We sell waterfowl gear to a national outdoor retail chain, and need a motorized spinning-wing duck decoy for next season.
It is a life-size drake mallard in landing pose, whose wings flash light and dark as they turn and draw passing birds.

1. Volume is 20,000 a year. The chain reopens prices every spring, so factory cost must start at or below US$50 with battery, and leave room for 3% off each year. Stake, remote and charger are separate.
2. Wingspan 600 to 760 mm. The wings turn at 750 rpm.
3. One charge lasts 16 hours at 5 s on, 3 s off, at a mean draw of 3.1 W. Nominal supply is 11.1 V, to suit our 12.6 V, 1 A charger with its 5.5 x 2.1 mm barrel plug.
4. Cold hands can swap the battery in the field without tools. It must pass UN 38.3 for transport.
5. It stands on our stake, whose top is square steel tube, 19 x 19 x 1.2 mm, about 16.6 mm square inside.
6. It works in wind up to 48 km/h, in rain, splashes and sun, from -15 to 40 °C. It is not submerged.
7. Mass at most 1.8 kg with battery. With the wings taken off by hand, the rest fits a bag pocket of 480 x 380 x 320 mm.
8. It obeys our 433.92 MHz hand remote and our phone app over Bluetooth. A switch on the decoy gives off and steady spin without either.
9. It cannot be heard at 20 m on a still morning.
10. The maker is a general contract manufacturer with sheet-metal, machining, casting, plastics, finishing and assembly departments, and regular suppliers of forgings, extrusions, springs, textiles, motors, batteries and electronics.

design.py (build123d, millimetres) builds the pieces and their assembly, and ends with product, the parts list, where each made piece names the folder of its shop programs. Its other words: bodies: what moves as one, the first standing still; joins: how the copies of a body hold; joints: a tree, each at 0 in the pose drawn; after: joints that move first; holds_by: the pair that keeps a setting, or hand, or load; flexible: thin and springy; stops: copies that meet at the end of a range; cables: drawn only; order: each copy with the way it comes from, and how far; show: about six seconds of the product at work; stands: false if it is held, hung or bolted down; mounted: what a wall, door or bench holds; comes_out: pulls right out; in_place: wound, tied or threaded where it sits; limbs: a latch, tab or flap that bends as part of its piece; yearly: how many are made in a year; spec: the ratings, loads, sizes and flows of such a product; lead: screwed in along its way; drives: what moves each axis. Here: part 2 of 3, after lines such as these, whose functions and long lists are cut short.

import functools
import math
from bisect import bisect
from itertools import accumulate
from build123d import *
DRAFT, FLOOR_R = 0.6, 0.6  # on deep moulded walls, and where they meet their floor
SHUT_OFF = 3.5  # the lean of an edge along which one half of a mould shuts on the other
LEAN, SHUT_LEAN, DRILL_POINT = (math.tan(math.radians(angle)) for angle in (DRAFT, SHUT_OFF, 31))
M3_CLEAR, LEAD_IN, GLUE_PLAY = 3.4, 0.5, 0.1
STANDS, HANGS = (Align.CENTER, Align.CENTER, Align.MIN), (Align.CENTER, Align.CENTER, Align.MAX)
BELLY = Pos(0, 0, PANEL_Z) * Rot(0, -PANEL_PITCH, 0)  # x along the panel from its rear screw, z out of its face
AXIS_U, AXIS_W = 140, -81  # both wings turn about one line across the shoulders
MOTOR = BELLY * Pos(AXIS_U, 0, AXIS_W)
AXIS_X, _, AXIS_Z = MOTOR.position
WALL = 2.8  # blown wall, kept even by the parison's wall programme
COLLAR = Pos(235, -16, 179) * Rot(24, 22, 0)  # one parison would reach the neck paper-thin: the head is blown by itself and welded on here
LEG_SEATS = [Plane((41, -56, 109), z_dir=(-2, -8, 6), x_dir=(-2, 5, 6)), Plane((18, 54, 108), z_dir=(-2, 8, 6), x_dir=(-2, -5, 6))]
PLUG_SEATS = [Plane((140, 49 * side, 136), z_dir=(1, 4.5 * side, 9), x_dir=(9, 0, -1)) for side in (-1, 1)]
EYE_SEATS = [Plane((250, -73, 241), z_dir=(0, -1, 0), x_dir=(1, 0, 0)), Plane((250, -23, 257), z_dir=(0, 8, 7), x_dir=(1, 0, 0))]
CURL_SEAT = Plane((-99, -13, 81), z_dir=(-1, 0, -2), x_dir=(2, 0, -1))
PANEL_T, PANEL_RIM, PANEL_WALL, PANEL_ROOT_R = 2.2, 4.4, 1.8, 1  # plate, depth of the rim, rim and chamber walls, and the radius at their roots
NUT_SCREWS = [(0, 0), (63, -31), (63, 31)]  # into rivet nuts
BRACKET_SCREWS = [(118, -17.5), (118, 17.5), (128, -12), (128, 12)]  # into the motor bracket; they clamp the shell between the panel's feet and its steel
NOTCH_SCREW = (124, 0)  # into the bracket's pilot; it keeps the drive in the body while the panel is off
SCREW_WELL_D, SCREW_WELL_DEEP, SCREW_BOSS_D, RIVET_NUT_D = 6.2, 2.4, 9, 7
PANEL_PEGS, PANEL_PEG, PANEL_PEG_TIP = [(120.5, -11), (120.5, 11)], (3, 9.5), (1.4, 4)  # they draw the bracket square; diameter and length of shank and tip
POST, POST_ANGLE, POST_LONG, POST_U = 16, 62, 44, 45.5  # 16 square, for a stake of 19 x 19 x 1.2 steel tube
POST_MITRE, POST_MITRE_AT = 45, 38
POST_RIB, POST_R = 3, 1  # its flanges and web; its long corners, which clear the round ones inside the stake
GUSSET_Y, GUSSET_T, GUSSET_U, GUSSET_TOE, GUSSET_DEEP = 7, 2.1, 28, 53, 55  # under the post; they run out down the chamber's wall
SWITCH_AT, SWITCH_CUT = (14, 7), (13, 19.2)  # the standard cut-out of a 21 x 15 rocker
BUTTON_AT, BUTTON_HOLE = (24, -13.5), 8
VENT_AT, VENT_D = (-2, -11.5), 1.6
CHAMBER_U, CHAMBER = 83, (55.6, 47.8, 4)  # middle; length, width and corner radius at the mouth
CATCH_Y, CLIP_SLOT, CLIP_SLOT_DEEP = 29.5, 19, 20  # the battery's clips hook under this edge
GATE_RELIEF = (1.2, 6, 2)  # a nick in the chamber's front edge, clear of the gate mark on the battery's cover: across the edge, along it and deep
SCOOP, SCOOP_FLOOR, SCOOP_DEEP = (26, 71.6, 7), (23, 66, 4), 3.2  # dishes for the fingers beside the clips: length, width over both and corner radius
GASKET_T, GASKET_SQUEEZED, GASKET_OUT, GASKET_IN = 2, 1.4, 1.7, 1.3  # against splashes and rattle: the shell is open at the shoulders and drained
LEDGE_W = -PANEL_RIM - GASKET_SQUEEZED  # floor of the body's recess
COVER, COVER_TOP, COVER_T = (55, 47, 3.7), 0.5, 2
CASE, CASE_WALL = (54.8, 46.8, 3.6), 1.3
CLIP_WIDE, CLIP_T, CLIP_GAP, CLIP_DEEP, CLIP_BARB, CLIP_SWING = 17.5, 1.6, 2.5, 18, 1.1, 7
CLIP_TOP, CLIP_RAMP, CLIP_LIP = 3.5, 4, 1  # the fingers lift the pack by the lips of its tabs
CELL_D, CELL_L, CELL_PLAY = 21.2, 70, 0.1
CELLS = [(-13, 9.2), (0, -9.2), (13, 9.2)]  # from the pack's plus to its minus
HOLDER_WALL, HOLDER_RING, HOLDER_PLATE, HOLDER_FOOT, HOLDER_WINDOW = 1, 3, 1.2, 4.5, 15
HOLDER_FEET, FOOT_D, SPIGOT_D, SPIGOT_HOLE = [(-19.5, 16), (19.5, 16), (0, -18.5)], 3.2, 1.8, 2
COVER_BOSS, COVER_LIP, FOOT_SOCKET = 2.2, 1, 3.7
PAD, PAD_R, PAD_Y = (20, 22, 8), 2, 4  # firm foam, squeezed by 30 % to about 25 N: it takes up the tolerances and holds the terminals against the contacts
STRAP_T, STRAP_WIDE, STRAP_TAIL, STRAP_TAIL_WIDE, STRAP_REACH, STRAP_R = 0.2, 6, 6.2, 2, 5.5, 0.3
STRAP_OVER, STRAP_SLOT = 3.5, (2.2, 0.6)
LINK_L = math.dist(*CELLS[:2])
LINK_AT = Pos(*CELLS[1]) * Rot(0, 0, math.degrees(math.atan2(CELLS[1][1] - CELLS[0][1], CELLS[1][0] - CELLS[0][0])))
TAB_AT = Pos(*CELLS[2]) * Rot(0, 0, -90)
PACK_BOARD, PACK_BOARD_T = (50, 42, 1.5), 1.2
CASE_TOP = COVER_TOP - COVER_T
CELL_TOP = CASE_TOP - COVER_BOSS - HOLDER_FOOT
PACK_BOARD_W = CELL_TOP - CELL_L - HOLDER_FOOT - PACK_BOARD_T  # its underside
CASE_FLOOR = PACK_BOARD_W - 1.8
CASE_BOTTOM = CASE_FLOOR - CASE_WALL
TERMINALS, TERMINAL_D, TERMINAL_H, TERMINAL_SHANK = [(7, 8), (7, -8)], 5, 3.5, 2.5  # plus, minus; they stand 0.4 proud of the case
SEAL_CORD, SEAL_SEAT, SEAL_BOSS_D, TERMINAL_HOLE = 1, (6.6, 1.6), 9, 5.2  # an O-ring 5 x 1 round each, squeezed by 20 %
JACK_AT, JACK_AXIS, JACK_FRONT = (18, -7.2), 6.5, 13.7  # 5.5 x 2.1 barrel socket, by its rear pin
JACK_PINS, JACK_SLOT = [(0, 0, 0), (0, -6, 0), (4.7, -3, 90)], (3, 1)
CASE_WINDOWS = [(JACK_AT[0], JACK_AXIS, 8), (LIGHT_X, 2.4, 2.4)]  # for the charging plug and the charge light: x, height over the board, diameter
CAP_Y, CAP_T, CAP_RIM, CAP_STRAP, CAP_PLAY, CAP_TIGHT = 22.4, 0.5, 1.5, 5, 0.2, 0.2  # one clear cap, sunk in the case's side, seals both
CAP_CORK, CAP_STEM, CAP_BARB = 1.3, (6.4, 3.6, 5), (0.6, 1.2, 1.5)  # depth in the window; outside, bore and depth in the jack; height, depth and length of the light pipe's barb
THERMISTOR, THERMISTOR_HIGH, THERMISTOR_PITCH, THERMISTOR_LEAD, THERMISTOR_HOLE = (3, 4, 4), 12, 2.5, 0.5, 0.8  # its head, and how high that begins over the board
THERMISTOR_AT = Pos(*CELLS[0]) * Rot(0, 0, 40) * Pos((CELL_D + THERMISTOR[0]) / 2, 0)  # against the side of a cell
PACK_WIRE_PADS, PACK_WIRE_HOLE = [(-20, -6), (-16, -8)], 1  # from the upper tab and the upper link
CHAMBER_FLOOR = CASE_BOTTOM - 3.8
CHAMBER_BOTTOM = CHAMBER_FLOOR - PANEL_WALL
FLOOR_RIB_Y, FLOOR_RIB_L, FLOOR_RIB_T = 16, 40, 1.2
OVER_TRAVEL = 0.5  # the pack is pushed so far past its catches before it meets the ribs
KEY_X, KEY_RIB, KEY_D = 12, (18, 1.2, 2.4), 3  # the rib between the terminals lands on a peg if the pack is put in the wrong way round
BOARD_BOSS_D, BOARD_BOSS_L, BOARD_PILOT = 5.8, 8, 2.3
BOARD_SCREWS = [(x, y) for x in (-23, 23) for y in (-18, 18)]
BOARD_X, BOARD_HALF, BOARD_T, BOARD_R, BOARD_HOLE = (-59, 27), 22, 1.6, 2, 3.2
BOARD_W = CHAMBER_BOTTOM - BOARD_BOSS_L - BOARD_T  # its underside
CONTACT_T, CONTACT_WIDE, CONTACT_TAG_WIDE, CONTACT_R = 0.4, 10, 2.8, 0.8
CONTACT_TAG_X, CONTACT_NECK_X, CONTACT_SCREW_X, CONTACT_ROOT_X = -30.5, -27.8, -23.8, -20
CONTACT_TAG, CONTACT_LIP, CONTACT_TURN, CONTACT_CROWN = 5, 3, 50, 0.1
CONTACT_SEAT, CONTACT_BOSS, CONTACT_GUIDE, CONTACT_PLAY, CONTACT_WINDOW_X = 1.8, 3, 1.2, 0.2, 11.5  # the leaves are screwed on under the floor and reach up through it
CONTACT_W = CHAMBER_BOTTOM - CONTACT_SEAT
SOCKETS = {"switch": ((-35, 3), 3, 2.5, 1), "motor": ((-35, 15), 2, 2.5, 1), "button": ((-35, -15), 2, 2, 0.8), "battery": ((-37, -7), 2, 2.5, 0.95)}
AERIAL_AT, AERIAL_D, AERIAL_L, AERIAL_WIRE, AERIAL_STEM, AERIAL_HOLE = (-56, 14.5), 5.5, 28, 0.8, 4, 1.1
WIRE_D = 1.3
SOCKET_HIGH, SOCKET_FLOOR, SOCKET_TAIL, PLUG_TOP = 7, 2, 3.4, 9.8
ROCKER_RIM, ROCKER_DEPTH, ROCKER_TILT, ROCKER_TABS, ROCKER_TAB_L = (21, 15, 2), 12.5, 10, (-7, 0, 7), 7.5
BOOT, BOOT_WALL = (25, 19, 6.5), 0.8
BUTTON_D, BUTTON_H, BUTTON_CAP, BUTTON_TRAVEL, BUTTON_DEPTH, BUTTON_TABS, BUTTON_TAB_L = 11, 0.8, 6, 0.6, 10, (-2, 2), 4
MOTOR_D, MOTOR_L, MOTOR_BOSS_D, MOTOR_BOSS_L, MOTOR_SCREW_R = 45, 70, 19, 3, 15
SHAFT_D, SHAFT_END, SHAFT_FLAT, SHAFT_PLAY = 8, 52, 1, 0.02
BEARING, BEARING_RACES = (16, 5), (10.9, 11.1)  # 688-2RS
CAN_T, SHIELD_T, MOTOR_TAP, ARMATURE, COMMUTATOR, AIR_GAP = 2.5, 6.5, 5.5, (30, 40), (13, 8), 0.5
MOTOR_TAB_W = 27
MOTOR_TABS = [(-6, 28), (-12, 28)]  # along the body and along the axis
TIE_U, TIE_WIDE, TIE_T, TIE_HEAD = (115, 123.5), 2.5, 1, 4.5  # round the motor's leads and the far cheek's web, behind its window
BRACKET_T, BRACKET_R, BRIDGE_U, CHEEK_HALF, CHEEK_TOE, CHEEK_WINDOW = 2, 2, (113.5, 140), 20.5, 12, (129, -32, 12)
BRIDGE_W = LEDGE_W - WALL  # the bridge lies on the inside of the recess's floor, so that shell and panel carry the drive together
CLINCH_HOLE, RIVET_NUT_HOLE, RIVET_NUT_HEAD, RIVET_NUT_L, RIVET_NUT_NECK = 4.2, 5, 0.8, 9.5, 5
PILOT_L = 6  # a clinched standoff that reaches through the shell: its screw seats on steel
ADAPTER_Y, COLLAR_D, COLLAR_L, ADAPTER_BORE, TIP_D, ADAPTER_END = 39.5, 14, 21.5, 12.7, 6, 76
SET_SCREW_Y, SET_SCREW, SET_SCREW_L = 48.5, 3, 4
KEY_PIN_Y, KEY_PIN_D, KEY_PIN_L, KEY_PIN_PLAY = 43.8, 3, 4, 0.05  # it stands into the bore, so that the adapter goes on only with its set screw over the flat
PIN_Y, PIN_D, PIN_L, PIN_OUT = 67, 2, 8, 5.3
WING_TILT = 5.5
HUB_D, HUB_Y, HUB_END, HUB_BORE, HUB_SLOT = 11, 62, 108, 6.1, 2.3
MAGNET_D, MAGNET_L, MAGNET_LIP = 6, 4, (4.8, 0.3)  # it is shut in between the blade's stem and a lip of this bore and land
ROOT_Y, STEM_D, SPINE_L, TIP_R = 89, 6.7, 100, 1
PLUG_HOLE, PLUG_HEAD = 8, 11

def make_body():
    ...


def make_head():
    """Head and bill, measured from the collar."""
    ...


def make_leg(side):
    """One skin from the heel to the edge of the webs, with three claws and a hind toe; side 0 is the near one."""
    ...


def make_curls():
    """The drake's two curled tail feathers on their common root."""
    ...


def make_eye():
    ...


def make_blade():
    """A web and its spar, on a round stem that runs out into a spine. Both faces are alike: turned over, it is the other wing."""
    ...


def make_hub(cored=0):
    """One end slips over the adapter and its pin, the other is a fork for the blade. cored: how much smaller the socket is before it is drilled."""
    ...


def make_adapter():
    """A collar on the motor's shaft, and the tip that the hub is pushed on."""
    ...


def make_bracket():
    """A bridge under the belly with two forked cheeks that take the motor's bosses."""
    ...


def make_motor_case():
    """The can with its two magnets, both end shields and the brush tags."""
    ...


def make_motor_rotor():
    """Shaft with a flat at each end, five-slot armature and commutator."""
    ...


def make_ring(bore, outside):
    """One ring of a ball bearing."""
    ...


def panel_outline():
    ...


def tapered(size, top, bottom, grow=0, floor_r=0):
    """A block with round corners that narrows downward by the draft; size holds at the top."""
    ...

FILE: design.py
def clip_slots():
    """The room for both clips: through the plate, and on as windows with leaning edges in the chamber's walls."""
    with BuildPart() as slots:
        for w, inset in ((0, 0), (-PANEL_RIM, PANEL_RIM * LEAN), (-CLIP_SLOT_DEEP, PANEL_RIM * LEAN + (CLIP_SLOT_DEEP - PANEL_RIM) * SHUT_LEAN)):
            with BuildSketch(Plane.XY.offset(w)):
                RectangleRounded(CLIP_SLOT - 2 * inset, 2 * (CATCH_Y - inset), 1)
        loft(ruled=True)
    return slots.part


def stake_post():
    """Three flanges on a web, so that no wall is thick; the mitred end finds the stake."""
    side, half, slope = Plane(Pos(POST_U, 0, 0) * Rot(0, POST_ANGLE - 90, 0) * Rot(90, 0, 0)), POST / 2, math.tan(math.radians(POST_MITRE))
    with BuildPart() as post:
        with BuildSketch(side):
            Polygon((-half, -POST), (half, -POST), (half, POST_LONG), ((POST_LONG - POST_MITRE_AT) / slope, POST_LONG), (-half, POST_MITRE_AT - half * slope), align=None)
        extrude(amount=half, both=True, taper=DRAFT)
        fillet([edge for edge in post.edges() if abs(edge.center().Y) > POST_RIB and edge.length > 2 * POST], POST_R)
        for way in (-1, 1):
            with BuildSketch(side.offset(way * half)):
                with GridLocations((POST - POST_RIB) / 2, 0, 2, 1):
                    Rectangle((POST - 3 * POST_RIB) / 2, 3 * POST_LONG)
            grooves = extrude(amount=-way * (half - POST_RIB / 2), taper=DRAFT, mode=Mode.PRIVATE)
            floors = [edge for edge in grooves.edges() if abs(edge.center().Y) < POST_RIB and edge.length > POST_LONG]
            add([groove.fillet(PANEL_ROOT_R, [edge for edge in floors if edge in groove.edges()]) for groove in grooves.solids()], mode=Mode.SUBTRACT)
        split(bisect_by=Plane.XY.offset(-PANEL_T / 2))
    return post.part


def chamber_block():
    """The battery chamber's outside and the two gussets under the post, with round roots."""
    chamber = Pos(CHAMBER_U, 0, 0) * tapered(CHAMBER, -PANEL_T, CHAMBER_BOTTOM, PANEL_WALL)
    with BuildPart() as block:
        add(chamber)
        for y in (-GUSSET_Y, GUSSET_Y):
            with BuildSketch(Plane.XY.offset(-PANEL_T)):
                with Locations((GUSSET_U, y)):
                    RectangleRounded(CHAMBER_U - GUSSET_U, GUSSET_T, GUSSET_T / 3, align=(Align.MIN, Align.CENTER))
            gusset = extrude(amount=-GUSSET_DEEP, taper=DRAFT, mode=Mode.PRIVATE)
            add(split(gusset, Plane((GUSSET_U, 0, -PANEL_T - 2 * PANEL_ROOT_R), z_dir=(GUSSET_DEEP, 0, GUSSET_TOE - GUSSET_U)), mode=Mode.PRIVATE))
        fillet([edge for edge in block.edges() if abs(abs(edge.center().Y) - GUSSET_Y) < GUSSET_T and abs(edge.length - GUSSET_DEEP) < 0.1], PANEL_ROOT_R + 0.2)
        with Locations((CHAMBER_U, 0, -PANEL_T)):
            Box(2 * CHAMBER_U, 2 * CHAMBER[1], PANEL_T, align=STANDS)
        fillet(block.faces().filter_by(Plane.XY).sort_by(Axis.Z)[-2].inner_wires()[0].edges(), PANEL_ROOT_R)
        split(bisect_by=Plane.XY.offset(-PANEL_T), keep=Keep.BOTTOM)
    return block.part


def make_belly_panel():
    outline, post, middle = panel_outline(), stake_post(), Pos(CHAMBER_U, 0, 0)
    chamber, room, slots = chamber_block(), tapered(CHAMBER, 0, CHAMBER_FLOOR, floor_r=FLOOR_R), clip_slots()
    with BuildPart() as panel:
        with BuildSketch(Plane.XY.offset(-PANEL_RIM)):
            add(outline)
        extrude(amount=PANEL_RIM, taper=1)
        with BuildSketch(Plane.XY.offset(-PANEL_RIM)):
            add(outline)
            offset(amount=-PANEL_WALL, kind=Kind.INTERSECTION)
            with Locations((CHAMBER_U, 0)):  # full depth under the scoops
                Rectangle(SCOOP[0] + 2 * PANEL_WALL, 100, mode=Mode.SUBTRACT)
            with Locations(*NUT_SCREWS, *BRACKET_SCREWS):
                Circle(SCREW_BOSS_D / 2, mode=Mode.SUBTRACT)
        extrude(amount=PANEL_RIM - PANEL_T, mode=Mode.SUBTRACT)
        add([post, chamber])
        add([middle * room, middle * slots], mode=Mode.SUBTRACT)
        with Locations((CHAMBER_U + CHAMBER[0] / 2, 0, 0)):
            Box(*GATE_RELIEF, align=HANGS, mode=Mode.SUBTRACT)
        for size, w in ((SCOOP, 0), (SCOOP_FLOOR, -SCOOP_DEEP)):
            with BuildSketch(Plane(middle).offset(w)):
                RectangleRounded(*size)
        loft(ruled=True, mode=Mode.SUBTRACT)
        # screw wells, with feet that stop on the rivet nuts and on the shell over the motor bracket; pegs that find the bracket first
        with Locations(*((u, y, -PANEL_RIM) for u, y in NUT_SCREWS)):
            Cylinder(RIVET_NUT_D / 2, -PANEL_RIM - LEDGE_W - RIVET_NUT_HEAD, align=HANGS)
        with BuildSketch(Plane.XY.offset(-PANEL_RIM)):
            with Locations(*BRACKET_SCREWS):
                Circle(SCREW_BOSS_D / 2)
            add(offset(outline, -PANEL_WALL, kind=Kind.INTERSECTION, mode=Mode.PRIVATE), mode=Mode.INTERSECT)  # clear of the gasket
        extrude(amount=LEDGE_W + PANEL_RIM)
        (d, shank), (tip_d, tip) = PANEL_PEG, PANEL_PEG_TIP
        with Locations(*((u, y, -PANEL_T - shank) for u, y in PANEL_PEGS)):
            Cone(d / 2, d / 2 + shank * LEAN, shank, align=STANDS)
            Cone(tip_d / 2, d / 2, tip, align=HANGS)
        with Locations(*NUT_SCREWS, *BRACKET_SCREWS):
            CounterBoreHole(M3_CLEAR / 2, SCREW_WELL_D / 2, SCREW_WELL_DEEP, -BRIDGE_W)
        with BuildSketch():
            with Locations(SWITCH_AT):
                Rectangle(*SWITCH_CUT)
            with Locations(BUTTON_AT):
                Circle(BUTTON_HOLE / 2)
            with Locations(VENT_AT):
                Circle(VENT_D / 2)
        extrude(amount=-PANEL_T, mode=Mode.SUBTRACT)
        # chamber floor: ribs and a peg for the battery, seats and windows for the contacts, bosses for the board
        with BuildSketch(Plane(middle).offset(CHAMBER_FLOOR)):
            with GridLocations(0, 2 * FLOOR_RIB_Y, 1, 2):
                Rectangle(FLOOR_RIB_L, FLOOR_RIB_T)
        extrude(amount=CASE_BOTTOM - OVER_TRAVEL - CHAMBER_FLOOR, taper=2)
        with Locations(middle * Pos(-KEY_X, 0, CHAMBER_FLOOR)):
            Cone(KEY_D / 2, KEY_D / 2 - 0.2, CASE_BOTTOM - OVER_TRAVEL - CHAMBER_FLOOR, align=STANDS)
        wide = CONTACT_WIDE + CONTACT_PLAY
        with Locations(*((CHAMBER_U, y, CHAMBER_FLOOR) for _, y in TERMINALS)):
            with Locations((CONTACT_SCREW_X, 0, 0)):
                Cone(BOARD_BOSS_D / 2 + 0.5, BOARD_BOSS_D / 2 + 0.4, CONTACT_BOSS, align=STANDS)
            with Locations(((CONTACT_NECK_X + CONTACT_ROOT_X) / 2, 0, -PANEL_WALL)):
                Box(CONTACT_ROOT_X - CONTACT_NECK_X, wide + 2 * CONTACT_GUIDE, CONTACT_SEAT + 2 * CONTACT_T, align=HANGS)
                with Locations((0, 0, -CONTACT_SEAT)):
                    Box(CONTACT_ROOT_X - CONTACT_NECK_X, wide, 2 * CONTACT_T, align=HANGS, mode=Mode.SUBTRACT)
            with Locations((CONTACT_SCREW_X, 0, CONTACT_BOSS)):
                Hole(BOARD_PILOT / 2, CONTACT_BOSS + PANEL_WALL + CONTACT_SEAT)
            with Locations(((CONTACT_ROOT_X + CONTACT_WINDOW_X) / 2, 0, 0)):
                Box(CONTACT_WINDOW_X - CONTACT_ROOT_X, CONTACT_WIDE + 1, PANEL_WALL, align=HANGS, mode=Mode.SUBTRACT)
        with Locations(*((CHAMBER_U + x, y, CHAMBER_BOTTOM - BOARD_BOSS_L) for x, y in BOARD_SCREWS)):
            Cone(BOARD_BOSS_D / 2, BOARD_BOSS_D / 2 + 0.15, BOARD_BOSS_L, align=STANDS)
            Cylinder(BOARD_PILOT / 2, BOARD_BOSS_L + 0.6, align=STANDS, mode=Mode.SUBTRACT)
    return panel.part


def make_gasket():
    outline = panel_outline()
    with BuildPart() as gasket:
        with BuildSketch():
            add(offset(outline, GASKET_OUT, mode=Mode.PRIVATE))
            add(offset(outline, -GASKET_IN, kind=Kind.INTERSECTION, mode=Mode.PRIVATE), mode=Mode.SUBTRACT)
        extrude(amount=GASKET_T)
    return gasket.part


def contact_path():
    """Corners of the leaf's middle line, from the tag for its lead to its lip; x = 0 is the chamber's middle and z = 0 the seat."""
    t, x = CONTACT_T / 2, TERMINALS[0][0]
    z = PACK_BOARD_W - TERMINAL_H - CONTACT_W - t + CONTACT_CROWN
    fall = math.atan2(z + t, x - CONTACT_ROOT_X) - math.radians(CONTACT_TURN)
    return [(CONTACT_TAG_X, CONTACT_TAG), (CONTACT_TAG_X, -t), (CONTACT_ROOT_X, -t), (x, z), (x + CONTACT_LIP * math.cos(fall), z + CONTACT_LIP * math.sin(fall))]


def bent_strip(path, thick, radius, wide):
    """A strip along a path in the XZ plane, with round bends."""
    with BuildPart() as strip:
        with BuildLine(Plane.XZ) as line:
            FilletPolyline(path, radius=radius + thick / 2)
        with BuildSketch(Plane(line.wire() @ 0, x_dir=(0, 1, 0), z_dir=line.wire() % 0)):
            Rectangle(wide, thick)
        sweep(path=line.wire())
    return strip.part


def make_contact():
    strip = bent_strip(contact_path(), CONTACT_T, CONTACT_R, CONTACT_WIDE)
    with BuildPart() as contact:
        add(strip)
        with Locations(*((CONTACT_TAG_X, side * (CONTACT_WIDE + CONTACT_TAG_WIDE) / 2, 0) for side in (-1, 1))):
            Box(2 * (CONTACT_NECK_X - CONTACT_TAG_X), CONTACT_WIDE, 4 * CONTACT_TAG, mode=Mode.SUBTRACT)
        with Locations((CONTACT_SCREW_X, 0, 0)):
            Hole(BOARD_HOLE / 2, CONTACT_T)
    return contact.part


def socket_pins(name):
    (x, y), ways, pitch, _ = SOCKETS[name]
    return [(x, y + pitch * (k - (ways - 1) / 2)) for k in range(ways)]


def make_control_board():
    with BuildPart() as board:
        with BuildSketch():
            with Locations((sum(BOARD_X) / 2, 0)):
                RectangleRounded(BOARD_X[1] - BOARD_X[0], 2 * BOARD_HALF, BOARD_R)
            with Locations(*BOARD_SCREWS):
                Circle(BOARD_HOLE / 2, mode=Mode.SUBTRACT)
            with Locations(AERIAL_AT):
                Circle(AERIAL_HOLE / 2, mode=Mode.SUBTRACT)
            for name, (*_, hole) in SOCKETS.items():
                with Locations(*socket_pins(name)):
                    Circle(hole / 2, mode=Mode.SUBTRACT)
        extrude(amount=BOARD_T)
    return board.part


# ================================================================ battery, from the middle of the chamber's mouth
def cap_plane():
    """The floor of the cap's recess: y is the height over the board, z points out of the case."""
    return Plane((0, -CAP_Y, PACK_BOARD_W + PACK_BOARD_T), x_dir=(1, 0, 0), z_dir=(0, -1, 0))


def cap_outline(play=0):
    a, b = (Vector(x, high) for x, high, _ in CASE_WINDOWS)
    with BuildSketch() as outline:
        SlotCenterPoint((a + b) / 2, b, CAP_STRAP + 2 * play)
        for x, high, d in CASE_WINDOWS:
            with Locations((x, high)):
                Circle(max(d, CAP_STRAP - CAP_RIM) / 2 + CAP_RIM + play)
    return outline.sketch


def make_battery_case():
    """A tight cup: the terminals pass its floor in O-rings, the cap shuts its side, and the cover is welded on."""
    outside, inside = tapered(CASE, CASE_TOP, CASE_BOTTOM), tapered(CASE, CASE_TOP, CASE_FLOOR, -CASE_WALL, FLOOR_R)
    recess, (seat_d, seat_deep), (rib_l, rib_t, rib_high) = cap_outline(CAP_PLAY), SEAL_SEAT, KEY_RIB
    with BuildPart() as case:
        add(outside)
        chamfer(case.faces().sort_by(Axis.Z)[0].edges(), LEAD_IN)
        add(inside, mode=Mode.SUBTRACT)
        for spots, d in ((HOLDER_FEET, FOOT_D), (TERMINALS, SEAL_BOSS_D)):
            with Locations(*((x, y, CASE_FLOOR) for x, y in spots)):
                Cylinder(d / 2, PACK_BOARD_W - CASE_FLOOR, align=STANDS)
        with Locations(*((x, y, PACK_BOARD_W) for x, y in TERMINALS)):
            CounterBoreHole(TERMINAL_HOLE / 2, seat_d / 2, seat_deep, TERMINAL_H)
            Cone(seat_d / 2, seat_d / 2 + 0.2, 0.3, align=HANGS, mode=Mode.SUBTRACT)
        with BuildSketch(Plane.XY.offset(CASE_BOTTOM)):
            with Locations((KEY_X, 0)):
                SlotOverall(rib_l, rib_t)
                Circle(KEY_D / 2)
        extrude(amount=-rib_high)
        with BuildSketch(cap_plane()):
            add(recess)
        extrude(amount=CASE_WALL, mode=Mode.SUBTRACT)
        for x, high, d in CASE_WINDOWS:
            with Locations(cap_plane().location * Pos(x, high, 0)):
                Hole(d / 2, CASE_WALL)
    return case.part


def make_jack_cap():
    """A strap with a cork for the charging jack; its other end stays in the case on a barbed peg, which is the charge light's window."""
    outline, (jack, light) = cap_outline(), CASE_WINDOWS
    (stem_d, bore, stem_l), (barb, neck, nose) = CAP_STEM, CAP_BARB
    with BuildPart() as cap:
        extrude(outline, amount=CAP_T)
        with Locations(jack[:2]):
            Cylinder(jack[2] / 2 + CAP_TIGHT, CAP_CORK, align=HANGS)
            Cone(stem_d / 2 - CAP_TIGHT, stem_d / 2 + CAP_TIGHT, stem_l, align=HANGS)
            with Locations((0, 0, -CAP_CORK)):
                Cylinder(bore / 2, stem_l, align=HANGS, mode=Mode.SUBTRACT)
        with Locations(light[:2]):
            Cylinder(light[2] / 2 + CAP_TIGHT, neck, align=HANGS)
            with Locations((0, 0, -neck)):
                Cone(light[2] / 2 - CAP_TIGHT, light[2] / 2 + barb, nose, align=HANGS)
    return cap.part


def clip_faces():
    """y of the clip's four faces at the top, from the case outward."""
    inner = COVER[1] / 2 + 0.1
    return inner, inner + CLIP_T, inner + CLIP_T + CLIP_GAP, inner + 2 * CLIP_T + CLIP_GAP


def clip_reach():
    """The width of the clips: it is greatest at the lid's underside, where the mould parts."""
    with BuildPart() as reach:
        for w, draft in ((CLIP_TOP + 1, DRAFT), (-CLIP_DEEP - 1, SHUT_OFF)):
            with BuildSketch(Plane.XY.offset(CASE_TOP)):
                Rectangle(CLIP_WIDE, 100)
            extrude(amount=w - CASE_TOP, taper=draft)
    return reach.part


def make_battery_cover():
    """A lid with a locating lip and a U-shaped spring clip at each side."""
    a, b, c, d = clip_faces()
    lean, bend, catch = CLIP_DEEP * LEAN, (d - a) / 2 - CLIP_DEEP, -PANEL_RIM
    reach = clip_reach()
    with BuildPart() as cover:
        with BuildSketch(Plane.YZ):
            with BuildLine():
                Polyline((b + lean, bend), (b, COVER_TOP), (a - 1, COVER_TOP), (a - 1, CASE_TOP), (a, CASE_TOP), (a + lean, bend))
                ThreePointArc((a + lean, bend), ((a + d) / 2, lean - CLIP_DEEP), (d - lean, bend))
                Polyline((d - lean, bend), (d - lean / 2, catch - CLIP_RAMP), (d + CLIP_BARB, catch - 0.5), (d + CLIP_BARB, catch - 0.2), (d, catch),
                         (d - lean / 2, CLIP_TOP - 1.5 * CLIP_LIP), (d + CLIP_LIP, CLIP_TOP - CLIP_LIP), (d + CLIP_LIP - lean, CLIP_TOP), (c - lean / 3, CLIP_TOP), (c - 1.6 * lean, bend))
                ThreePointArc((c - 1.6 * lean, bend), ((a + d) / 2, lean + CLIP_T - CLIP_DEEP), (b + lean, bend))
            make_face()
            mirror(about=Plane.YZ)
        extrude(amount=CLIP_WIDE, both=True)
        add(reach, mode=Mode.INTERSECT)
        with BuildSketch(Plane.XY.offset(CASE_TOP)):
            RectangleRounded(*COVER)
        extrude(amount=COVER_T)
        with BuildSketch(Plane.XY.offset(CASE_TOP)):
            long, wide, r = CASE
            for inset, mode in ((CASE_WALL + 0.1, Mode.ADD), (CASE_WALL + 0.1 + COVER_LIP, Mode.SUBTRACT)):
                RectangleRounded(long - 2 * inset, wide - 2 * inset, r - inset, mode=mode)
        extrude(amount=-COVER_BOSS)
        with Locations(*((x, y, CASE_TOP) for x, y in HOLDER_FEET)):  # the upper holder's feet float in these
            r, draft = FOOT_D / 2 + GLUE_PLAY, FOOT_SOCKET * LEAN
            Cone(r + COVER_LIP, r + COVER_LIP + draft, FOOT_SOCKET, align=HANGS)
            Cone(r + draft, r, FOOT_SOCKET, align=HANGS, mode=Mode.SUBTRACT)
    return cover.part


def make_cell_pad():
    with BuildPart() as pad:
        with BuildSketch():
            RectangleRounded(*PAD[:2], PAD_R)
        extrude(amount=PAD[2])
    return pad.part


def make_cell_holder():
    """Three cups on feet; z = 0 is where the cells' ends lie. The links show through the floor."""
    cup = CELL_D / 2 + CELL_PLAY
    with BuildPart() as seat:
        Cylinder(cup, HOLDER_RING, align=STANDS)
        fillet(seat.edges().sort_by(Axis.Z)[0], FLOOR_R)
    with BuildPart() as holder:
        with BuildSketch(Plane.XY.offset(-HOLDER_PLATE)):
            with Locations(*CELLS):
                Circle(cup + HOLDER_WALL)
            Polygon(*CELLS, align=None)
        extrude(amount=HOLDER_PLATE + HOLDER_RING)
        with Locations(*CELLS):
            add(seat.part, mode=Mode.SUBTRACT)
        with BuildSketch():
            with Locations(*CELLS):
                Circle(HOLDER_WINDOW / 2)
            for a, b in zip(CELLS, CELLS[1:]):
                SlotCenterPoint((Vector(a) + Vector(b)) / 2, b, STRAP_WIDE + 0.6)
        extrude(amount=-HOLDER_PLATE, mode=Mode.SUBTRACT)
        with BuildSketch():  # the web between the cups is cored out
            Polygon(*CELLS, align=None)
            with Locations(*CELLS):
                Circle(cup + HOLDER_WALL, mode=Mode.SUBTRACT)
        extrude(amount=HOLDER_RING, mode=Mode.SUBTRACT)
        with Locations(*((x, y, -HOLDER_FOOT) for x, y in HOLDER_FEET)):
            Cone(FOOT_D / 2 - 0.1, FOOT_D / 2, HOLDER_FOOT - HOLDER_PLATE, align=STANDS)
            Cylinder(SPIGOT_D / 2, PACK_BOARD_T, align=HANGS)
    return holder.part


def strap_path(long):
    """From the far end, over the middle of the cell at x = 0, to the end of the tail."""
    return [(-long - STRAP_OVER, -STRAP_T / 2), (STRAP_REACH, -STRAP_T / 2), (STRAP_REACH, -STRAP_TAIL)]


def make_strap(long):
    """Nickel-plated strip that is spot-welded to one cell, or to two that stand long apart; its tail is soldered."""
    strip = bent_strip(strap_path(long), STRAP_T, STRAP_R, STRAP_WIDE)
    with BuildPart() as strap:
        add(strip)
        with Locations(*((STRAP_REACH, side * (STRAP_WIDE + STRAP_TAIL_WIDE) / 2, 0) for side in (-1, 1))):
            Box(2 * (STRAP_REACH - STRAP_OVER), STRAP_WIDE, 4 * STRAP_TAIL, mode=Mode.SUBTRACT)
    return strap.part


def thermistor_pins():
    return [tuple((THERMISTOR_AT * Pos(0, side * THERMISTOR_PITCH / 2)).position)[:2] for side in (-1, 1)]


def make_protection_board():
    with BuildPart() as board:
        with BuildSketch():
            RectangleRounded(*PACK_BOARD)
            for spots, d in ((HOLDER_FEET, SPIGOT_HOLE), (TERMINALS, TERMINAL_SHANK + GLUE_PLAY), (PACK_WIRE_PADS, PACK_WIRE_HOLE), (thermistor_pins(), THERMISTOR_HOLE)):
                with Locations(*spots):
                    Circle(d / 2, mode=Mode.SUBTRACT)
            with Locations(*(strap * Pos(STRAP_REACH, 0, 0) for strap in (LINK_AT, TAB_AT))):
                SlotOverall(*STRAP_SLOT, rotation=90, mode=Mode.SUBTRACT)
            for x, y, turn in JACK_PINS:
                with Locations((JACK_AT[0] + x, JACK_AT[1] + y)):
                    SlotOverall(*JACK_SLOT, rotation=turn, mode=Mode.SUBTRACT)
        extrude(amount=PACK_BOARD_T)
    return board.part


# ================================================================ bought parts
def make_pan_screw(d, long, head=5.6, high=2.4):
    with BuildPart() as screw:
        with BuildSketch(Plane.XZ):
            with BuildLine():
                Polyline((0, high), (0, -long), (d / 2 - 0.35, -long), (d / 2, 0.35 - long), (d / 2, 0), (head / 2, 0), (head / 2, 1))
                TangentArc((0, high), (head / 2, 1), tangent=(1, 0))
            make_face()
        revolve(axis=Axis.Z)
        with BuildSketch(Plane.XY.offset(high)):  # cross recess
            Rectangle(3, 0.7)
            Rectangle(0.7, 3)
        extrude(amount=-1.4, mode=Mode.SUBTRACT)
    return screw.part


def make_set_screw():
    with BuildPart() as screw:
        Cylinder(SET_SCREW / 2, SET_SCREW_L, align=HANGS)
        chamfer(screw.edges().sort_by(Axis.Z)[0], 0.35)
        with BuildSketch():
            RegularPolygon(SET_SCREW / 4, 6, major_radius=False)
        extrude(amount=-1.5, mode=Mode.SUBTRACT)
    return screw.part


def make_spring_pin(d, long):
    """As it sits in its hole; free, it is 0.3 wider."""
    wall = d / 5
    with BuildPart() as pin:
        Cylinder(d / 2, long, align=STANDS)
        chamfer(pin.edges().filter_by(GeomType.CIRCLE), wall / 2)
        Hole(d / 2 - wall)
        Box(0.2, d, long, align=(Align.CENTER, Align.MIN, Align.MIN), mode=Mode.SUBTRACT)
    return pin.part


def make_round(d, long, edge):
    """A magnet or cell."""
    with BuildPart() as body:
        Cylinder(d / 2, long, align=STANDS)
        chamfer(body.edges().filter_by(GeomType.CIRCLE), edge)
    return body.part


def make_clinch_nut():
    with BuildPart() as nut:
        Cylinder(3.15, 1.5, align=STANDS)
        Cylinder(CLINCH_HOLE / 2, 0.9, align=HANGS)
        Hole(1.5)
    return nut.part


def make_standoff():
    with BuildPart() as standoff:
        Cylinder(CLINCH_HOLE / 2, PILOT_L, align=STANDS)
        chamfer(standoff.edges().sort_by(Axis.Z)[-1], 0.2)
        Hole(1.5)
    return standoff.part


def make_o_ring():
    with BuildPart() as ring:
        Torus((TERMINAL_D + SEAL_CORD) / 2, SEAL_CORD / 2)
    return ring.part


def make_thermistor():
    """Its leads are clipped under the board; z = 0 is the board's top."""
    thick, wide, high = THERMISTOR
    with BuildPart() as thermistor:
        with Locations((0, 0, THERMISTOR_HIGH)):
            Box(thick, wide, high, align=STANDS)
        fillet(thermistor.edges(), 0.4)
        with Locations(*((0, side * THERMISTOR_PITCH / 2, THERMISTOR_HIGH) for side in (-1, 1))):
            Cylinder(THERMISTOR_LEAD / 2, THERMISTOR_HIGH + PACK_BOARD_T + 0.8, align=HANGS)
    return thermistor.part


def make_aerial():
    with BuildPart() as aerial:
        with Locations((0, (AERIAL_D - AERIAL_WIRE) / 2, AERIAL_STEM)):
            Cylinder(AERIAL_D / 2, AERIAL_L, align=STANDS)
            Cylinder(AERIAL_D / 2 - AERIAL_WIRE, AERIAL_L, align=STANDS, mode=Mode.SUBTRACT)
        with Locations((0, 0, AERIAL_STEM)):
            Cylinder(AERIAL_WIRE / 2 - 0.01, AERIAL_STEM + BOARD_T + 1, align=HANGS)
    return aerial.part


def make_rivet_nut():
    with BuildPart() as nut:
        Cylinder(RIVET_NUT_HOLE / 2, RIVET_NUT_L, align=HANGS)
        chamfer(nut.edges().sort_by(Axis.Z)[0], 0.4)
        Cylinder(RIVET_NUT_D / 2, RIVET_NUT_HEAD, align=STANDS)
        with Locations((0, 0, RIVET_NUT_HEAD)):
            CounterBoreHole(1.5, 1.85, RIVET_NUT_HEAD + RIVET_NUT_NECK)
    return nut.part


def make_hole_plug():
    r = PLUG_HOLE / 2 - 0.05
    with BuildPart() as plug:
        with BuildSketch(Plane.XZ):
            with BuildLine():
                Polyline((0, 1.2), (0, 0), (r - 1, 0), (r - 1, -8), (r - 0.5, -8), (r + 0.45, -WALL - 0.9), (r, -WALL - 0.1), (r, 0), (PLUG_HEAD / 2, 0), (PLUG_HEAD / 2, 0.8))
                TangentArc((0, 1.2), (PLUG_HEAD / 2, 0.8), tangent=(1, 0))
            make_face()
        revolve(axis=Axis.Z)
        with Locations((0, 0, -0.8)):
            with PolarLocations(r, 4):  # slots between the fingers
                Box(r, 1.3, 8, align=HANGS, mode=Mode.SUBTRACT)
    return plug.part


def make_cable_tie():
    """Drawn tight and cut; y = 0 is the cheek's inner face."""
    long, wide = TIE_U[1] - TIE_U[0], BRACKET_T + WIRE_D
    with BuildPart() as tie:
        with BuildSketch():
            with Locations((sum(TIE_U) / 2, BRACKET_T - wide / 2)):
                RectangleRounded(long + 2 * TIE_T, wide + 2 * TIE_T, TIE_T + 0.1)
                Rectangle(long, wide, mode=Mode.SUBTRACT)
        extrude(amount=TIE_WIDE / 2, both=True)
        with Locations((TIE_U[0] + TIE_T, -WIRE_D, 0)):
            Box(TIE_HEAD, TIE_HEAD - TIE_T, TIE_HEAD, align=(Align.MIN, Align.MAX, Align.CENTER))
    return tie.part

def make_switch_housing():
    wide, long = SWITCH_CUT
    with BuildPart() as housing:
        Box(*ROCKER_RIM, align=STANDS)
        fillet(housing.edges().filter_by(Axis.Z), 1)
        Box(long - 0.3, wide - 0.3, ROCKER_DEPTH, align=HANGS)
        with BuildSketch(Plane.XZ):  # snap wedges
            end = long / 2 - 0.2
            Polygon((end, -PANEL_T), (end + 0.75, -PANEL_T - 0.4), (end, -8), align=None)
            mirror(about=Plane.YZ)
        extrude(amount=3, both=True)
        with Locations((0, 0, -2.45)):  # well for the rocker, whose ends stop on its floor
            Box(long - 2.3, wide - 1.7, ROCKER_DEPTH, align=STANDS, mode=Mode.SUBTRACT)
        with Locations(Pos(0, 0, ROCKER_RIM[2] / 2) * Rot(90, 0, 0)):
            Cylinder(0.65, wide - 0.8, mode=Mode.SUBTRACT)
        with Locations(*((x, 0, -ROCKER_DEPTH) for x in ROCKER_TABS)):
            Box(0.8, 4.8, ROCKER_TAB_L, align=HANGS)
    return housing.part


def make_switch_rocker():
    wide, long = SWITCH_CUT
    r = long / 2 - 1.3
    with BuildPart() as rocker:
        with BuildSketch(Plane.XZ):
            Circle(r)
            Polygon((0, 1.5), (r, 3), (r, -2), (-r, -2), (-r, 3), align=None, mode=Mode.INTERSECT)
        extrude(amount=wide / 2 - 1, both=True)
        with Locations(Rot(90, 0, 0)):
            Cylinder(0.6, wide - 0.9)
    return rocker.part


def make_switch_boot():
    long, wide, high = BOOT
    with BuildPart() as boot:
        with BuildSketch():
            RectangleRounded(long, wide, 2)
        extrude(amount=ROCKER_RIM[2] + BOOT_WALL)
        with BuildSketch():
            RectangleRounded(*ROCKER_RIM[:2], 1.6)
        extrude(amount=high)
        fillet(boot.edges().group_by(Axis.Z)[-1], 1.2)
        with BuildSketch():
            RectangleRounded(*ROCKER_RIM[:2], 1)
        extrude(amount=ROCKER_RIM[2], mode=Mode.SUBTRACT)
        with BuildSketch():
            RectangleRounded(ROCKER_RIM[0] - 2 * BOOT_WALL, ROCKER_RIM[1] - 2 * BOOT_WALL, 0.8)
        extrude(amount=high - BOOT_WALL, mode=Mode.SUBTRACT)
    return boot.part


def make_button_housing():
    r, cap = BUTTON_HOLE / 2 - 0.05, BUTTON_CAP / 2 + 0.1
    with BuildPart() as housing:
        with BuildSketch(Plane.XZ):
            Polygon((0, -BUTTON_DEPTH), (r - 0.3, -BUTTON_DEPTH), (r + 0.45, -PANEL_T - 0.5), (r, -PANEL_T), (r, 0), (BUTTON_D / 2, 0), (BUTTON_D / 2 - 0.5, BUTTON_H),
                    (cap, BUTTON_H), (cap, -2), (cap + 0.4, -2), (cap + 0.4, -3 - BUTTON_TRAVEL), (0, -3 - BUTTON_TRAVEL), align=None)
        revolve(axis=Axis.Z)
        with Locations(*((0, y, -BUTTON_DEPTH) for y in BUTTON_TABS)):
            Box(1.8, 0.4, BUTTON_TAB_L, align=HANGS)
    return housing.part


def make_button_cap():
    with BuildPart() as cap:
        with Locations((0, 0, -3)):
            Cylinder(BUTTON_CAP / 2, 3 + BUTTON_H + BUTTON_TRAVEL, align=STANDS)
            fillet(cap.edges().sort_by(Axis.Z)[-1], LEAD_IN)
            Cylinder(BUTTON_CAP / 2 + 0.4, 1, align=STANDS)
    return cap.part


def make_socket(name):
    """A shrouded header with a slot for the plug's key."""
    _, ways, pitch, _ = SOCKETS[name]
    wide, long = 2.3 * pitch, (ways + 1) * pitch
    with BuildPart() as socket:
        Box(wide, long, SOCKET_HIGH, align=STANDS)
        with Locations((0, 0, SOCKET_FLOOR)):
            Box(wide - 1.5, long - 1.5, SOCKET_HIGH, align=STANDS, mode=Mode.SUBTRACT)
        with Locations((-wide / 2, 0, SOCKET_FLOOR)):
            Box(2, 1.4, SOCKET_HIGH, align=STANDS, mode=Mode.SUBTRACT)
        with Locations((0, 0, -SOCKET_TAIL)):
            with GridLocations(0, pitch, 1, ways):
                Box(pitch / 4, pitch / 4, SOCKET_TAIL + SOCKET_HIGH - 1, align=STANDS)
    return socket.part


def make_plug(name):
    _, ways, pitch, _ = SOCKETS[name]
    wide, long = 2.3 * pitch - 1.5, (ways + 1) * pitch - 1.5
    with BuildPart() as plug:
        with Locations((0, 0, SOCKET_FLOOR)):
            Box(wide, long, PLUG_TOP - SOCKET_FLOOR, align=STANDS)
            with GridLocations(0, pitch, 1, ways):
                Box(pitch / 4, pitch / 4, SOCKET_HIGH - SOCKET_FLOOR, align=STANDS, mode=Mode.SUBTRACT)
        with Locations((-wide / 2, 0, SOCKET_FLOOR)):
            Box(1.4, 1.2, PLUG_TOP - SOCKET_FLOOR, align=STANDS)
    return plug.part


def make_jack():
    """The plug enters from -y; the tags are clipped under the board."""
    with BuildPart() as jack:
        with Locations((0, -JACK_FRONT, 0)):
            Box(9, 3.5, 11, align=(Align.CENTER, Align.MIN, Align.MIN))
            Box(9, 14.5, JACK_AXIS, align=(Align.CENTER, Align.MIN, Align.MIN))
        with Locations(Pos(0, -JACK_FRONT, JACK_AXIS) * Rot(-90, 0, 0)):
            Cylinder(4, 14.5, align=STANDS)
            Cylinder(3.2, 9.5, align=STANDS, mode=Mode.SUBTRACT)
        with Locations(Pos(0, 1 - JACK_FRONT, JACK_AXIS) * Rot(-90, 0, 0)):
            Cylinder(1, 9, align=STANDS)
        with Locations(*(Pos(x, y, 0) * Rot(0, 0, turn) for x, y, turn in JACK_PINS)):
            Box(2.4, 0.6, 2 * (PACK_BOARD_T + 0.8))
    return jack.part


def make_terminal():
    with BuildPart() as pin:
        Cylinder(TERMINAL_D / 2, TERMINAL_H, align=HANGS)
        fillet(pin.edges().sort_by(Axis.Z)[0], 0.6)
        Cylinder(TERMINAL_SHANK / 2, PACK_BOARD_T + 0.3, align=STANDS)
    return pin.part


# ================================================================ places
WINGS = Pos(AXIS_X, 0, AXIS_Z) * Rot(0, WING_TILT, 0)  # turns with the shaft; z stands square to the blades
PACK = BELLY * Pos(CHAMBER_U, 0, 0)
CELL_ENDS = [PACK * Pos(0, 0, CELL_TOP - CELL_L), PACK * Pos(0, 0, CELL_TOP) * Rot(0, 180, 0)]  # lower and upper
PACK_BOARD_TOP = PACK * Pos(0, 0, PACK_BOARD_W + PACK_BOARD_T)
BOARD_TOP = PACK * Pos(0, 0, BOARD_W + BOARD_T)
SWITCH = BELLY * Pos(*SWITCH_AT) * Rot(0, 0, 90)
BUTTON = BELLY * Pos(*BUTTON_AT)
SIDES = (-1, 1)  # near, far
UP, DOWN, AFT = (0, 0, 1), (0, 0, -1), (-1, 0, 0)


def on_axis(side, y):
    """A place on the wing axis, z outward, x toward the shaft's flat."""
    return WINGS * Plane((0, side * y, 0), x_dir=(0, 0, 1), z_dir=(0, side, 0)).location


def point(place, x=0, y=0, z=0):
    return [round(v, 3) for v in (place * Pos(x, y, z)).position]


def way(place, x=0, y=0, z=1):
    return [round(v, 5) for v in (place * Pos(x, y, z)).position - place.position]


def copies(name, count=1):
    return [f"{name}-{k + 1}" for k in range(count)]


def lead(body, place, colour, *stations):
    """An insulated 0.25 mm2 wire through stations: a point and the way that it runs there."""
    return {"d": WIRE_D, "finish": f"{colour} plastic", "through": [[body, point(place, *at), way(place, *heading)] for at, heading in stations]}


def to_plug(name, k):
    """The last two stations of a wire: down into a way of a plug."""
    x, y = socket_pins(name)[k]
    return [((CHAMBER_U + x, y, BOARD_W + BOARD_T + PLUG_TOP + rise), DOWN) for rise in (10, 0)]


def motor_lead(k, colour):
    """From a brush tag under the tie and past the battery chamber; its loop lets the panel come out before the plug is pulled."""
    (u, y), w, apart = MOTOR_TABS[k], AXIS_W + MOTOR_TAB_W, 2 * k
    tied_u, tied_y, tied_w = TIE_U[1] - 3 - apart, (MOTOR_L - WIRE_D) / 2, CHEEK_WINDOW[1]
    return lead("duck", BELLY, colour, ((AXIS_U + u, y, w), UP), *(((tied_u, tied_y, tied_w + rise), UP) for rise in (-2, 2)),
                ((TIE_U[0] - 5, tied_y, tied_w + 12 - apart), AFT), ((CHAMBER_U, y + 5, w + 18 - apart), AFT), ((POST_U + apart, y + 2, w + 4), DOWN), *to_plug("motor", k))


def contact_lead(k, colour):
    """Soldered to a contact's tag before that is fitted; up the chamber's wall and over into its plug."""
    (x, y), tag_y, top = socket_pins("battery")[1 - k], TERMINALS[k][1], BOARD_W + BOARD_T + PLUG_TOP + 16
    over = Vector(x - CONTACT_TAG_X, y - tag_y).normalized()
    return lead("duck", BELLY, colour, *(((CHAMBER_U + CONTACT_TAG_X, tag_y, w), UP) for w in (CONTACT_W + CONTACT_TAG, top - 6)),
                ((CHAMBER_U + (x + CONTACT_TAG_X) / 2, (y + tag_y) / 2, top - 2 * k), tuple(over)), *to_plug("battery", 1 - k))


def pack_lead(strap, pad, colour):
    """From the tail of an upper strap over the holder's edge, down the free corner to its pad."""
    x, y, _ = (strap * Pos(STRAP_REACH, 0, 0)).position
    heading = (Vector(pad) - Vector(-x, y)).normalized()
    return lead("battery", PACK, colour, ((-x, y, CELL_TOP + STRAP_TAIL - 1.5), heading), ((*pad, CELL_TOP - 3), DOWN), ((*pad, PACK_BOARD_W + PACK_BOARD_T), DOWN))


if __name__ == "__main__":
    panel_screw, motor_screw, board_screw = make_pan_screw(3, 12), make_pan_screw(3, 6), make_pan_screw(2.9, 9.5, 5.5)
    eye, hole_plug, rivet_nut, clinch_nut = make_eye(), make_hole_plug(), make_rivet_nut(), make_clinch_nut()
    outer_ring, inner_ring = make_ring(BEARING_RACES[1], BEARING[0]), make_ring(SHAFT_D - SHAFT_PLAY, BEARING_RACES[0])
    adapter, hub, set_screw, pin, magnet = make_adapter(), make_hub(), make_set_screw(), make_spring_pin(PIN_D, PIN_L), make_round(MAGNET_D, MAGNET_L, 0.15)
    holder, cell, link, tab = make_cell_holder(), make_round(CELL_D, CELL_L, 0.6), make_strap(LINK_L), make_strap(0)
    contact, contact_screw, terminal, o_ring = make_contact(), make_pan_screw(2.9, 6.5, 5.5), make_terminal(), make_o_ring()
    blade, key_pin = make_blade(), make_spring_pin(KEY_PIN_D, KEY_PIN_L)
    bearing_y = MOTOR_L / 2 + MOTOR_BOSS_L - BEARING[1]
    assembly = Compound(children=[
        make_body(),  # Body-1
        COLLAR * make_head(),  # Head-1
        Pos(LEG_SEATS[0].origin) * make_leg(0),  # Near leg-1
        Pos(LEG_SEATS[1].origin) * make_leg(1),  # Far leg-1
        CURL_SEAT.location * make_curls(),  # Tail curls-1
        *[seat.location * eye for seat in EYE_SEATS],  # Eye
        *[seat.location * hole_plug for seat in PLUG_SEATS],  # Hole plug
        *[BELLY * Pos(*at, LEDGE_W) * rivet_nut for at in NUT_SCREWS],  # Rivet nut
        BELLY * Pos(0, 0, LEDGE_W) * make_gasket(),  # Gasket-1
        BELLY * make_belly_panel(),  # Belly panel-1
        *[BELLY * Pos(*at, -SCREW_WELL_DEEP) * panel_screw for at in (*NUT_SCREWS, *BRACKET_SCREWS)],  # Panel screw
        SWITCH * make_switch_housing(),  # Switch housing-1
        SWITCH * Pos(0, 0, ROCKER_RIM[2] / 2) * make_switch_rocker(),  # Switch rocker-1
        SWITCH * make_switch_boot(),  # Switch boot-1
        BUTTON * make_button_housing(),  # Button housing-1
        BUTTON * make_button_cap(),  # Button cap-1
        *[PACK * Pos(0, y, CONTACT_W) * contact for _, y in TERMINALS],  # Battery contact
        *[PACK * Pos(CONTACT_SCREW_X, y, CONTACT_W - CONTACT_T) * Rot(180, 0, 0) * contact_screw for _, y in TERMINALS],  # Contact screw
        PACK * Pos(0, 0, BOARD_W) * make_control_board(),  # Control board-1
        *[PACK * Pos(*at, BOARD_W) * Rot(180, 0, 0) * board_screw for at in BOARD_SCREWS],  # Board screw
        BOARD_TOP * Pos(*SOCKETS["switch"][0]) * make_socket("switch"),  # Switch socket-1
        BOARD_TOP * Pos(*SOCKETS["switch"][0]) * make_plug("switch"),  # Switch plug-1
        BOARD_TOP * Pos(*SOCKETS["motor"][0]) * make_socket("motor"),  # Motor socket-1
        BOARD_TOP * Pos(*SOCKETS["motor"][0]) * make_plug("motor"),  # Motor plug-1
        BOARD_TOP * Pos(*SOCKETS["button"][0]) * make_socket("button"),  # Button socket-1
        BOARD_TOP * Pos(*SOCKETS["button"][0]) * make_plug("button"),  # Button plug-1
        BOARD_TOP * Pos(*SOCKETS["battery"][0]) * make_socket("battery"),  # Battery socket-1
        BOARD_TOP * Pos(*SOCKETS["battery"][0]) * make_plug("battery"),  # Battery plug-1
        BOARD_TOP * Pos(*AERIAL_AT) * make_aerial(),  # Aerial-1
        MOTOR * make_bracket(),  # Motor bracket-1
        *[BELLY * Pos(*at, BRIDGE_W - BRACKET_T) * Rot(180, 0, 0) * clinch_nut for at in BRACKET_SCREWS],  # Clinch nut
        BELLY * Pos(*NOTCH_SCREW, BRIDGE_W - BRACKET_T) * make_standoff(),  # Bracket pilot-1
        BELLY * Pos(*NOTCH_SCREW, BRIDGE_W - BRACKET_T + PILOT_L) * motor_screw,  # Bracket screw-1
        BELLY * Pos(0, MOTOR_L / 2, CHEEK_WINDOW[1]) * make_cable_tie(),  # Cable tie-1
        MOTOR * make_motor_case(),  # Motor case-1
        WINGS * make_motor_rotor(),  # Motor rotor-1
        *[on_axis(side, bearing_y) * outer_ring for side in SIDES],  # Motor bearing outer ring
        *[on_axis(side, bearing_y) * inner_ring for side in SIDES],  # Motor bearing inner ring
        *[MOTOR * Pos(u * MOTOR_SCREW_R, side * (MOTOR_L / 2 + BRACKET_T), 0) * Rot(-90 * side, 0, 0) * motor_screw for side in SIDES for u in SIDES],  # Motor screw
        *[on_axis(side, ADAPTER_Y) * adapter for side in SIDES],  # Shaft adapter
        *[on_axis(side, SET_SCREW_Y) * Pos(SHAFT_D / 2 - SHAFT_FLAT + SET_SCREW_L, 0, 0) * Rot(0, 90, 0) * set_screw for side in SIDES],  # Set screw
        *[on_axis(side, KEY_PIN_Y) * Pos(SHAFT_D / 2 - SHAFT_FLAT + KEY_PIN_PLAY, 0, 0) * Rot(0, 90, 0) * key_pin for side in SIDES],  # Key pin
        *[on_axis(side, PIN_Y) * Pos(0, PIN_OUT, 0) * Rot(90, 0, 0) * pin for side in SIDES],  # Drive pin
        *[on_axis(side, HUB_Y) * hub for side in SIDES],  # Wing hub
        *[on_axis(side, ADAPTER_END) * magnet for side in SIDES],  # Magnet
        WINGS * Pos(0, -ROOT_Y, 0) * Rot(180, 0, 0) * blade,  # Near wing-1
        WINGS * Pos(0, ROOT_Y, 0) * blade,  # Far wing-1
        PACK * make_battery_case(),  # Battery case-1
        PACK * make_battery_cover(),  # Battery cover-1
        PACK * Pos(0, PAD_Y, CASE_TOP - PAD[2]) * make_cell_pad(),  # Cell pad-1
        PACK * Pos(0, 0, PACK_BOARD_W) * make_protection_board(),  # Protection board-1
        PACK_BOARD_TOP * Pos(*JACK_AT) * make_jack(),  # Charging jack-1
        *[PACK * Pos(*at, PACK_BOARD_W) * terminal for at in TERMINALS],  # Battery terminal
        *[PACK * Pos(*at, PACK_BOARD_W - SEAL_SEAT[1] + SEAL_CORD / 2) * o_ring for at in TERMINALS],  # Terminal seal
        PACK * cap_plane().location * make_jack_cap(),  # Jack cap-1
        PACK_BOARD_TOP * THERMISTOR_AT * make_thermistor(),  # Thermistor-1
        *[end * holder for end in CELL_ENDS],  # Cell holder
        *[CELL_ENDS[0] * Pos(*at) * cell for at in CELLS],  # Cell
        *[end * LINK_AT * link for end in CELL_ENDS],  # Cell link
        *[end * TAB_AT * tab for end in CELL_ENDS],  # Cell tab
    ])

OUT, IN, FORWARD, ACROSS = way(BELLY), way(BELLY, z=-1), way(BELLY, 1, 0, 0), [0, 1, 0]
WING_MOTOR = "brushed DC motor 45 x 70, double shaft 8 mm on two 688-2RS bearings, 11.1 V 750 rpm 0.04 N m, 2 A at stall, with suppression capacitors"
STALL = 0.23  # N m
ROCKER = "rocker switch 21 x 15, on-off-on, 1-pole, 6 A, with clear sealing boot"
PUSH_BUTTON = "sealed snap-in push button 8 mm, momentary, 0.5 A"
TAN, BLACK, WHITE = "#c4bda0 plastic", "black plastic", "#f1f0ea plastic"
PLUGS = {"Switch": "JST XH 3-way header and plug, 3 A", "Motor": "JST XH 2-way header and plug, 3 A", "Button": "JST PH 2-way header and plug, 2 A",
         "Battery": "JST XA 2-way header and plug, 3 A"}
BEARINGS = [*copies("Motor bearing outer ring", 2), *copies("Motor bearing inner ring", 2)]
CLIP_ROOT = (sum(clip_faces()[2:]) / 2, 3 - CLIP_DEEP)  # y and height where a clip's outer leg bends

product = {
    "name": "Spinning-wing mallard decoy",
    "yearly": 20000,
    "pieces": {
        "Body": {"folder": "body", "material": "HDPE", "finish": "#9c9380 plastic"},
        "Head": {"folder": "head", "material": "HDPE", "finish": "#16381a plastic"},
        "Near leg": {"folder": "near_leg", "material": "TPE", "finish": "#d2691e rubber"},
        "Far leg": {"folder": "far_leg", "material": "TPE", "finish": "#d2691e rubber"},
        "Tail curls": {"folder": "tail_curls", "material": "TPE", "finish": BLACK},
        "Eye": {"folder": "eye", "material": "TPE", "finish": "#2a1a0c plastic"},
        "Gasket": {"folder": "gasket", "material": "foam", "finish": "black foam"},
        "Belly panel": {"folder": "belly_panel", "material": "ASA", "finish": TAN},
        "Battery contact": {"folder": "battery_contact", "material": "phosphor bronze", "finish": "nickel", "flexible": True},
        "Control board": {"folder": "control_board", "material": "FR4", "finish": "green plastic"},  # varnished after soldering, with its sockets masked
        "Motor bracket": {"folder": "motor_bracket", "material": "galvanised steel DX51D", "finish": "zinc steel"},
        "Shaft adapter": {"folder": "shaft_adapter", "material": "stainless steel 430", "finish": "stainless steel"},  # ferritic, for the magnet
        "Wing hub": {"folder": "wing_hub", "material": "PP-GF30", "finish": TAN},  # hubs and blades are of a UV-stabilised impact copolymer
        "Near wing": {"folder": "wing", "material": "PP-GF30", "finish": WHITE},  # one moulding for both; only their print is handed
        "Far wing": {"folder": "wing", "material": "PP-GF30", "finish": WHITE},
        "Battery case": {"folder": "battery_case", "material": "ASA", "finish": TAN},
        "Battery cover": {"folder": "battery_cover", "material": "ASA", "finish": TAN},
        "Jack cap": {"folder": "jack_cap", "material": "silicone", "finish": "clear"},
        "Cell pad": {"folder": "cell_pad", "material": "foam", "finish": "black foam"},
        "Cell holder": {"folder": "cell_holder", "material": "ABS V0", "finish": BLACK},
        "Cell link": {"folder": "cell_link", "material": "steel DC01", "finish": "nickel"},
        "Cell tab": {"folder": "cell_tab", "material": "steel DC01", "finish": "nickel"},
        "Protection board": {"folder": "protection_board", "material": "FR4", "finish": "green plastic"},
        "Motor case": {"bought": WING_MOTOR, "material": "steel", "finish": "zinc steel", "grams": 255,
                       "threads": [{"male": False, "d": 3, "pitch": 0.5, "from": [u * MOTOR_SCREW_R, side * MOTOR_L / 2, 0], "to": [u * MOTOR_SCREW_R, side * (MOTOR_L / 2 - MOTOR_TAP), 0]}
                                   for side in SIDES for u in SIDES]},
        "Motor rotor": {"bought": WING_MOTOR, "material": "steel", "finish": "steel", "grams": 196},
        "Motor bearing outer ring": {"bought": WING_MOTOR, "material": "bearing steel 100Cr6", "finish": "steel", "grams": 2.4},
        "Motor bearing inner ring": {"bought": WING_MOTOR, "material": "bearing steel 100Cr6", "finish": "steel", "grams": 1.4},
        "Switch housing": {"bought": ROCKER, "material": "pa66", "finish": BLACK, "grams": 3},
        "Switch rocker": {"bought": ROCKER, "material": "pa66", "finish": BLACK, "grams": 0.9},
        "Switch boot": {"bought": ROCKER, "material": "silicone", "finish": "clear", "grams": 1},
        "Button housing": {"bought": PUSH_BUTTON, "material": "pa66", "finish": BLACK, "grams": 1},
        "Button cap": {"bought": PUSH_BUTTON, "material": "pa66", "finish": BLACK, "grams": 0.2},
        **{f"{name} {half}": {"bought": kind, "material": "pa66", "finish": "white plastic", "grams": 0.3} for name, kind in PLUGS.items() for half in ("socket", "plug")},
        "Cell": {"bought": "lithium-ion cell 21700, 3.7 V 5 Ah, flat top, sleeved, with insulating ring", "material": "steel", "finish": "#3a6ea5 plastic", "grams": 69},
        "Charging jack": {"bought": "DC-005 barrel jack, 2.1 mm pin, short tags, 2.5 A", "material": "pbt", "finish": BLACK, "grams": 1.7},
        "Battery terminal": {"bought": "solder-in contact pin 5 x 3.5, shank 2.5 x 1.5, nickel-plated brass, 10 A", "material": "brass C360", "finish": "nickel", "grams": 0.6},
        "Terminal seal": {"bought": "ORING 5x1"},
        "Thermistor": {"bought": "NTC thermistor 103AT-2, 10 k, B 3435, radial leads", "material": "epoxy", "finish": BLACK, "grams": 0.1},
        "Aerial": {"bought": "helical aerial 433 MHz, 50 ohm, 5.5 x 28, solder-in", "material": "phosphor bronze", "finish": "copper", "grams": 1.3},
        "Hole plug": {"bought": "hole plug 8 mm, flat head 11, panel 2 to 3", "material": "pa66", "finish": BLACK, "grams": 0.3},
        "Rivet nut": {"bought": "blind rivet nut M3, knurled, flat head 7, grip 2 to 3.5, steel", "material": "zinc steel", "finish": "zinc steel", "grams": 1,
                      "threads": [{"male": False, "d": 3, "pitch": 0.5, "from": [0, 0, -RIVET_NUT_NECK], "to": [0, 0, -RIVET_NUT_L]}]},
        "Cable tie": {"bought": "cable tie 2.5 x 100, cut short", "material": "pa66", "finish": BLACK, "grams": 0.2},
        "Clinch nut": {"bought": "CLINCH M3"},
        "Bracket pilot": {"bought": f"STANDOFF M3x{PILOT_L}"},
        # The M3 screws are locked by a drop of plastic-safe compound, which sets after tightening.
        # The panel's take 0.1 N m, so that neither the panel nor the shell under its wide feet is crushed.
        "Panel screw": {"bought": "ISO7045 M3x12", "material": "stainless steel 304", "finish": "blackened steel"},
        "Bracket screw": {"bought": "ISO7045 M3x6", "material": "stainless steel 304", "finish": "blackened steel"},
        "Motor screw": {"bought": "ISO7045 M3x6", "material": "stainless steel 304", "finish": "blackened steel"},
        "Board screw": {"bought": "TAPPING 2.9x9.5"},
        "Contact screw": {"bought": "TAPPING 2.9x6.5", "material": "stainless steel 304"},
        "Set screw": {"bought": "ISO4026 M3x4", "material": "stainless steel 304"},
        "Drive pin": {"bought": "slotted spring pin ISO 8752, 2 x 8, stainless", "material": "stainless spring steel 301", "finish": "stainless steel", "grams": 0.12},
        "Key pin": {"bought": "slotted spring pin ISO 8752, 3 x 4, stainless", "material": "stainless spring steel 301", "finish": "stainless steel", "grams": 0.14},
        "Magnet": {"bought": "MAGNET 6x4"}},
    "bodies": {
        "duck": ["Body-1"],
        "shaft": ["Motor rotor-1", *(copy for name in ("Motor bearing inner ring", "Shaft adapter", "Set screw", "Key pin", "Drive pin") for copy in copies(name, 2))],
        "near wing": ["Near wing-1", "Wing hub-1", "Magnet-1"],
        "far wing": ["Far wing-1", "Wing hub-2", "Magnet-2"],
        "battery": ["Battery case-1", "Battery cover-1", "Cell pad-1", "Protection board-1", "Charging jack-1", "Jack cap-1", "Thermistor-1", *copies("Cell", 3),
                    *(copy for name in ("Battery terminal", "Terminal seal", "Cell holder", "Cell link", "Cell tab") for copy in copies(name, 2))],
        "rocker": ["Switch rocker-1"],
        "button": ["Button cap-1"]},
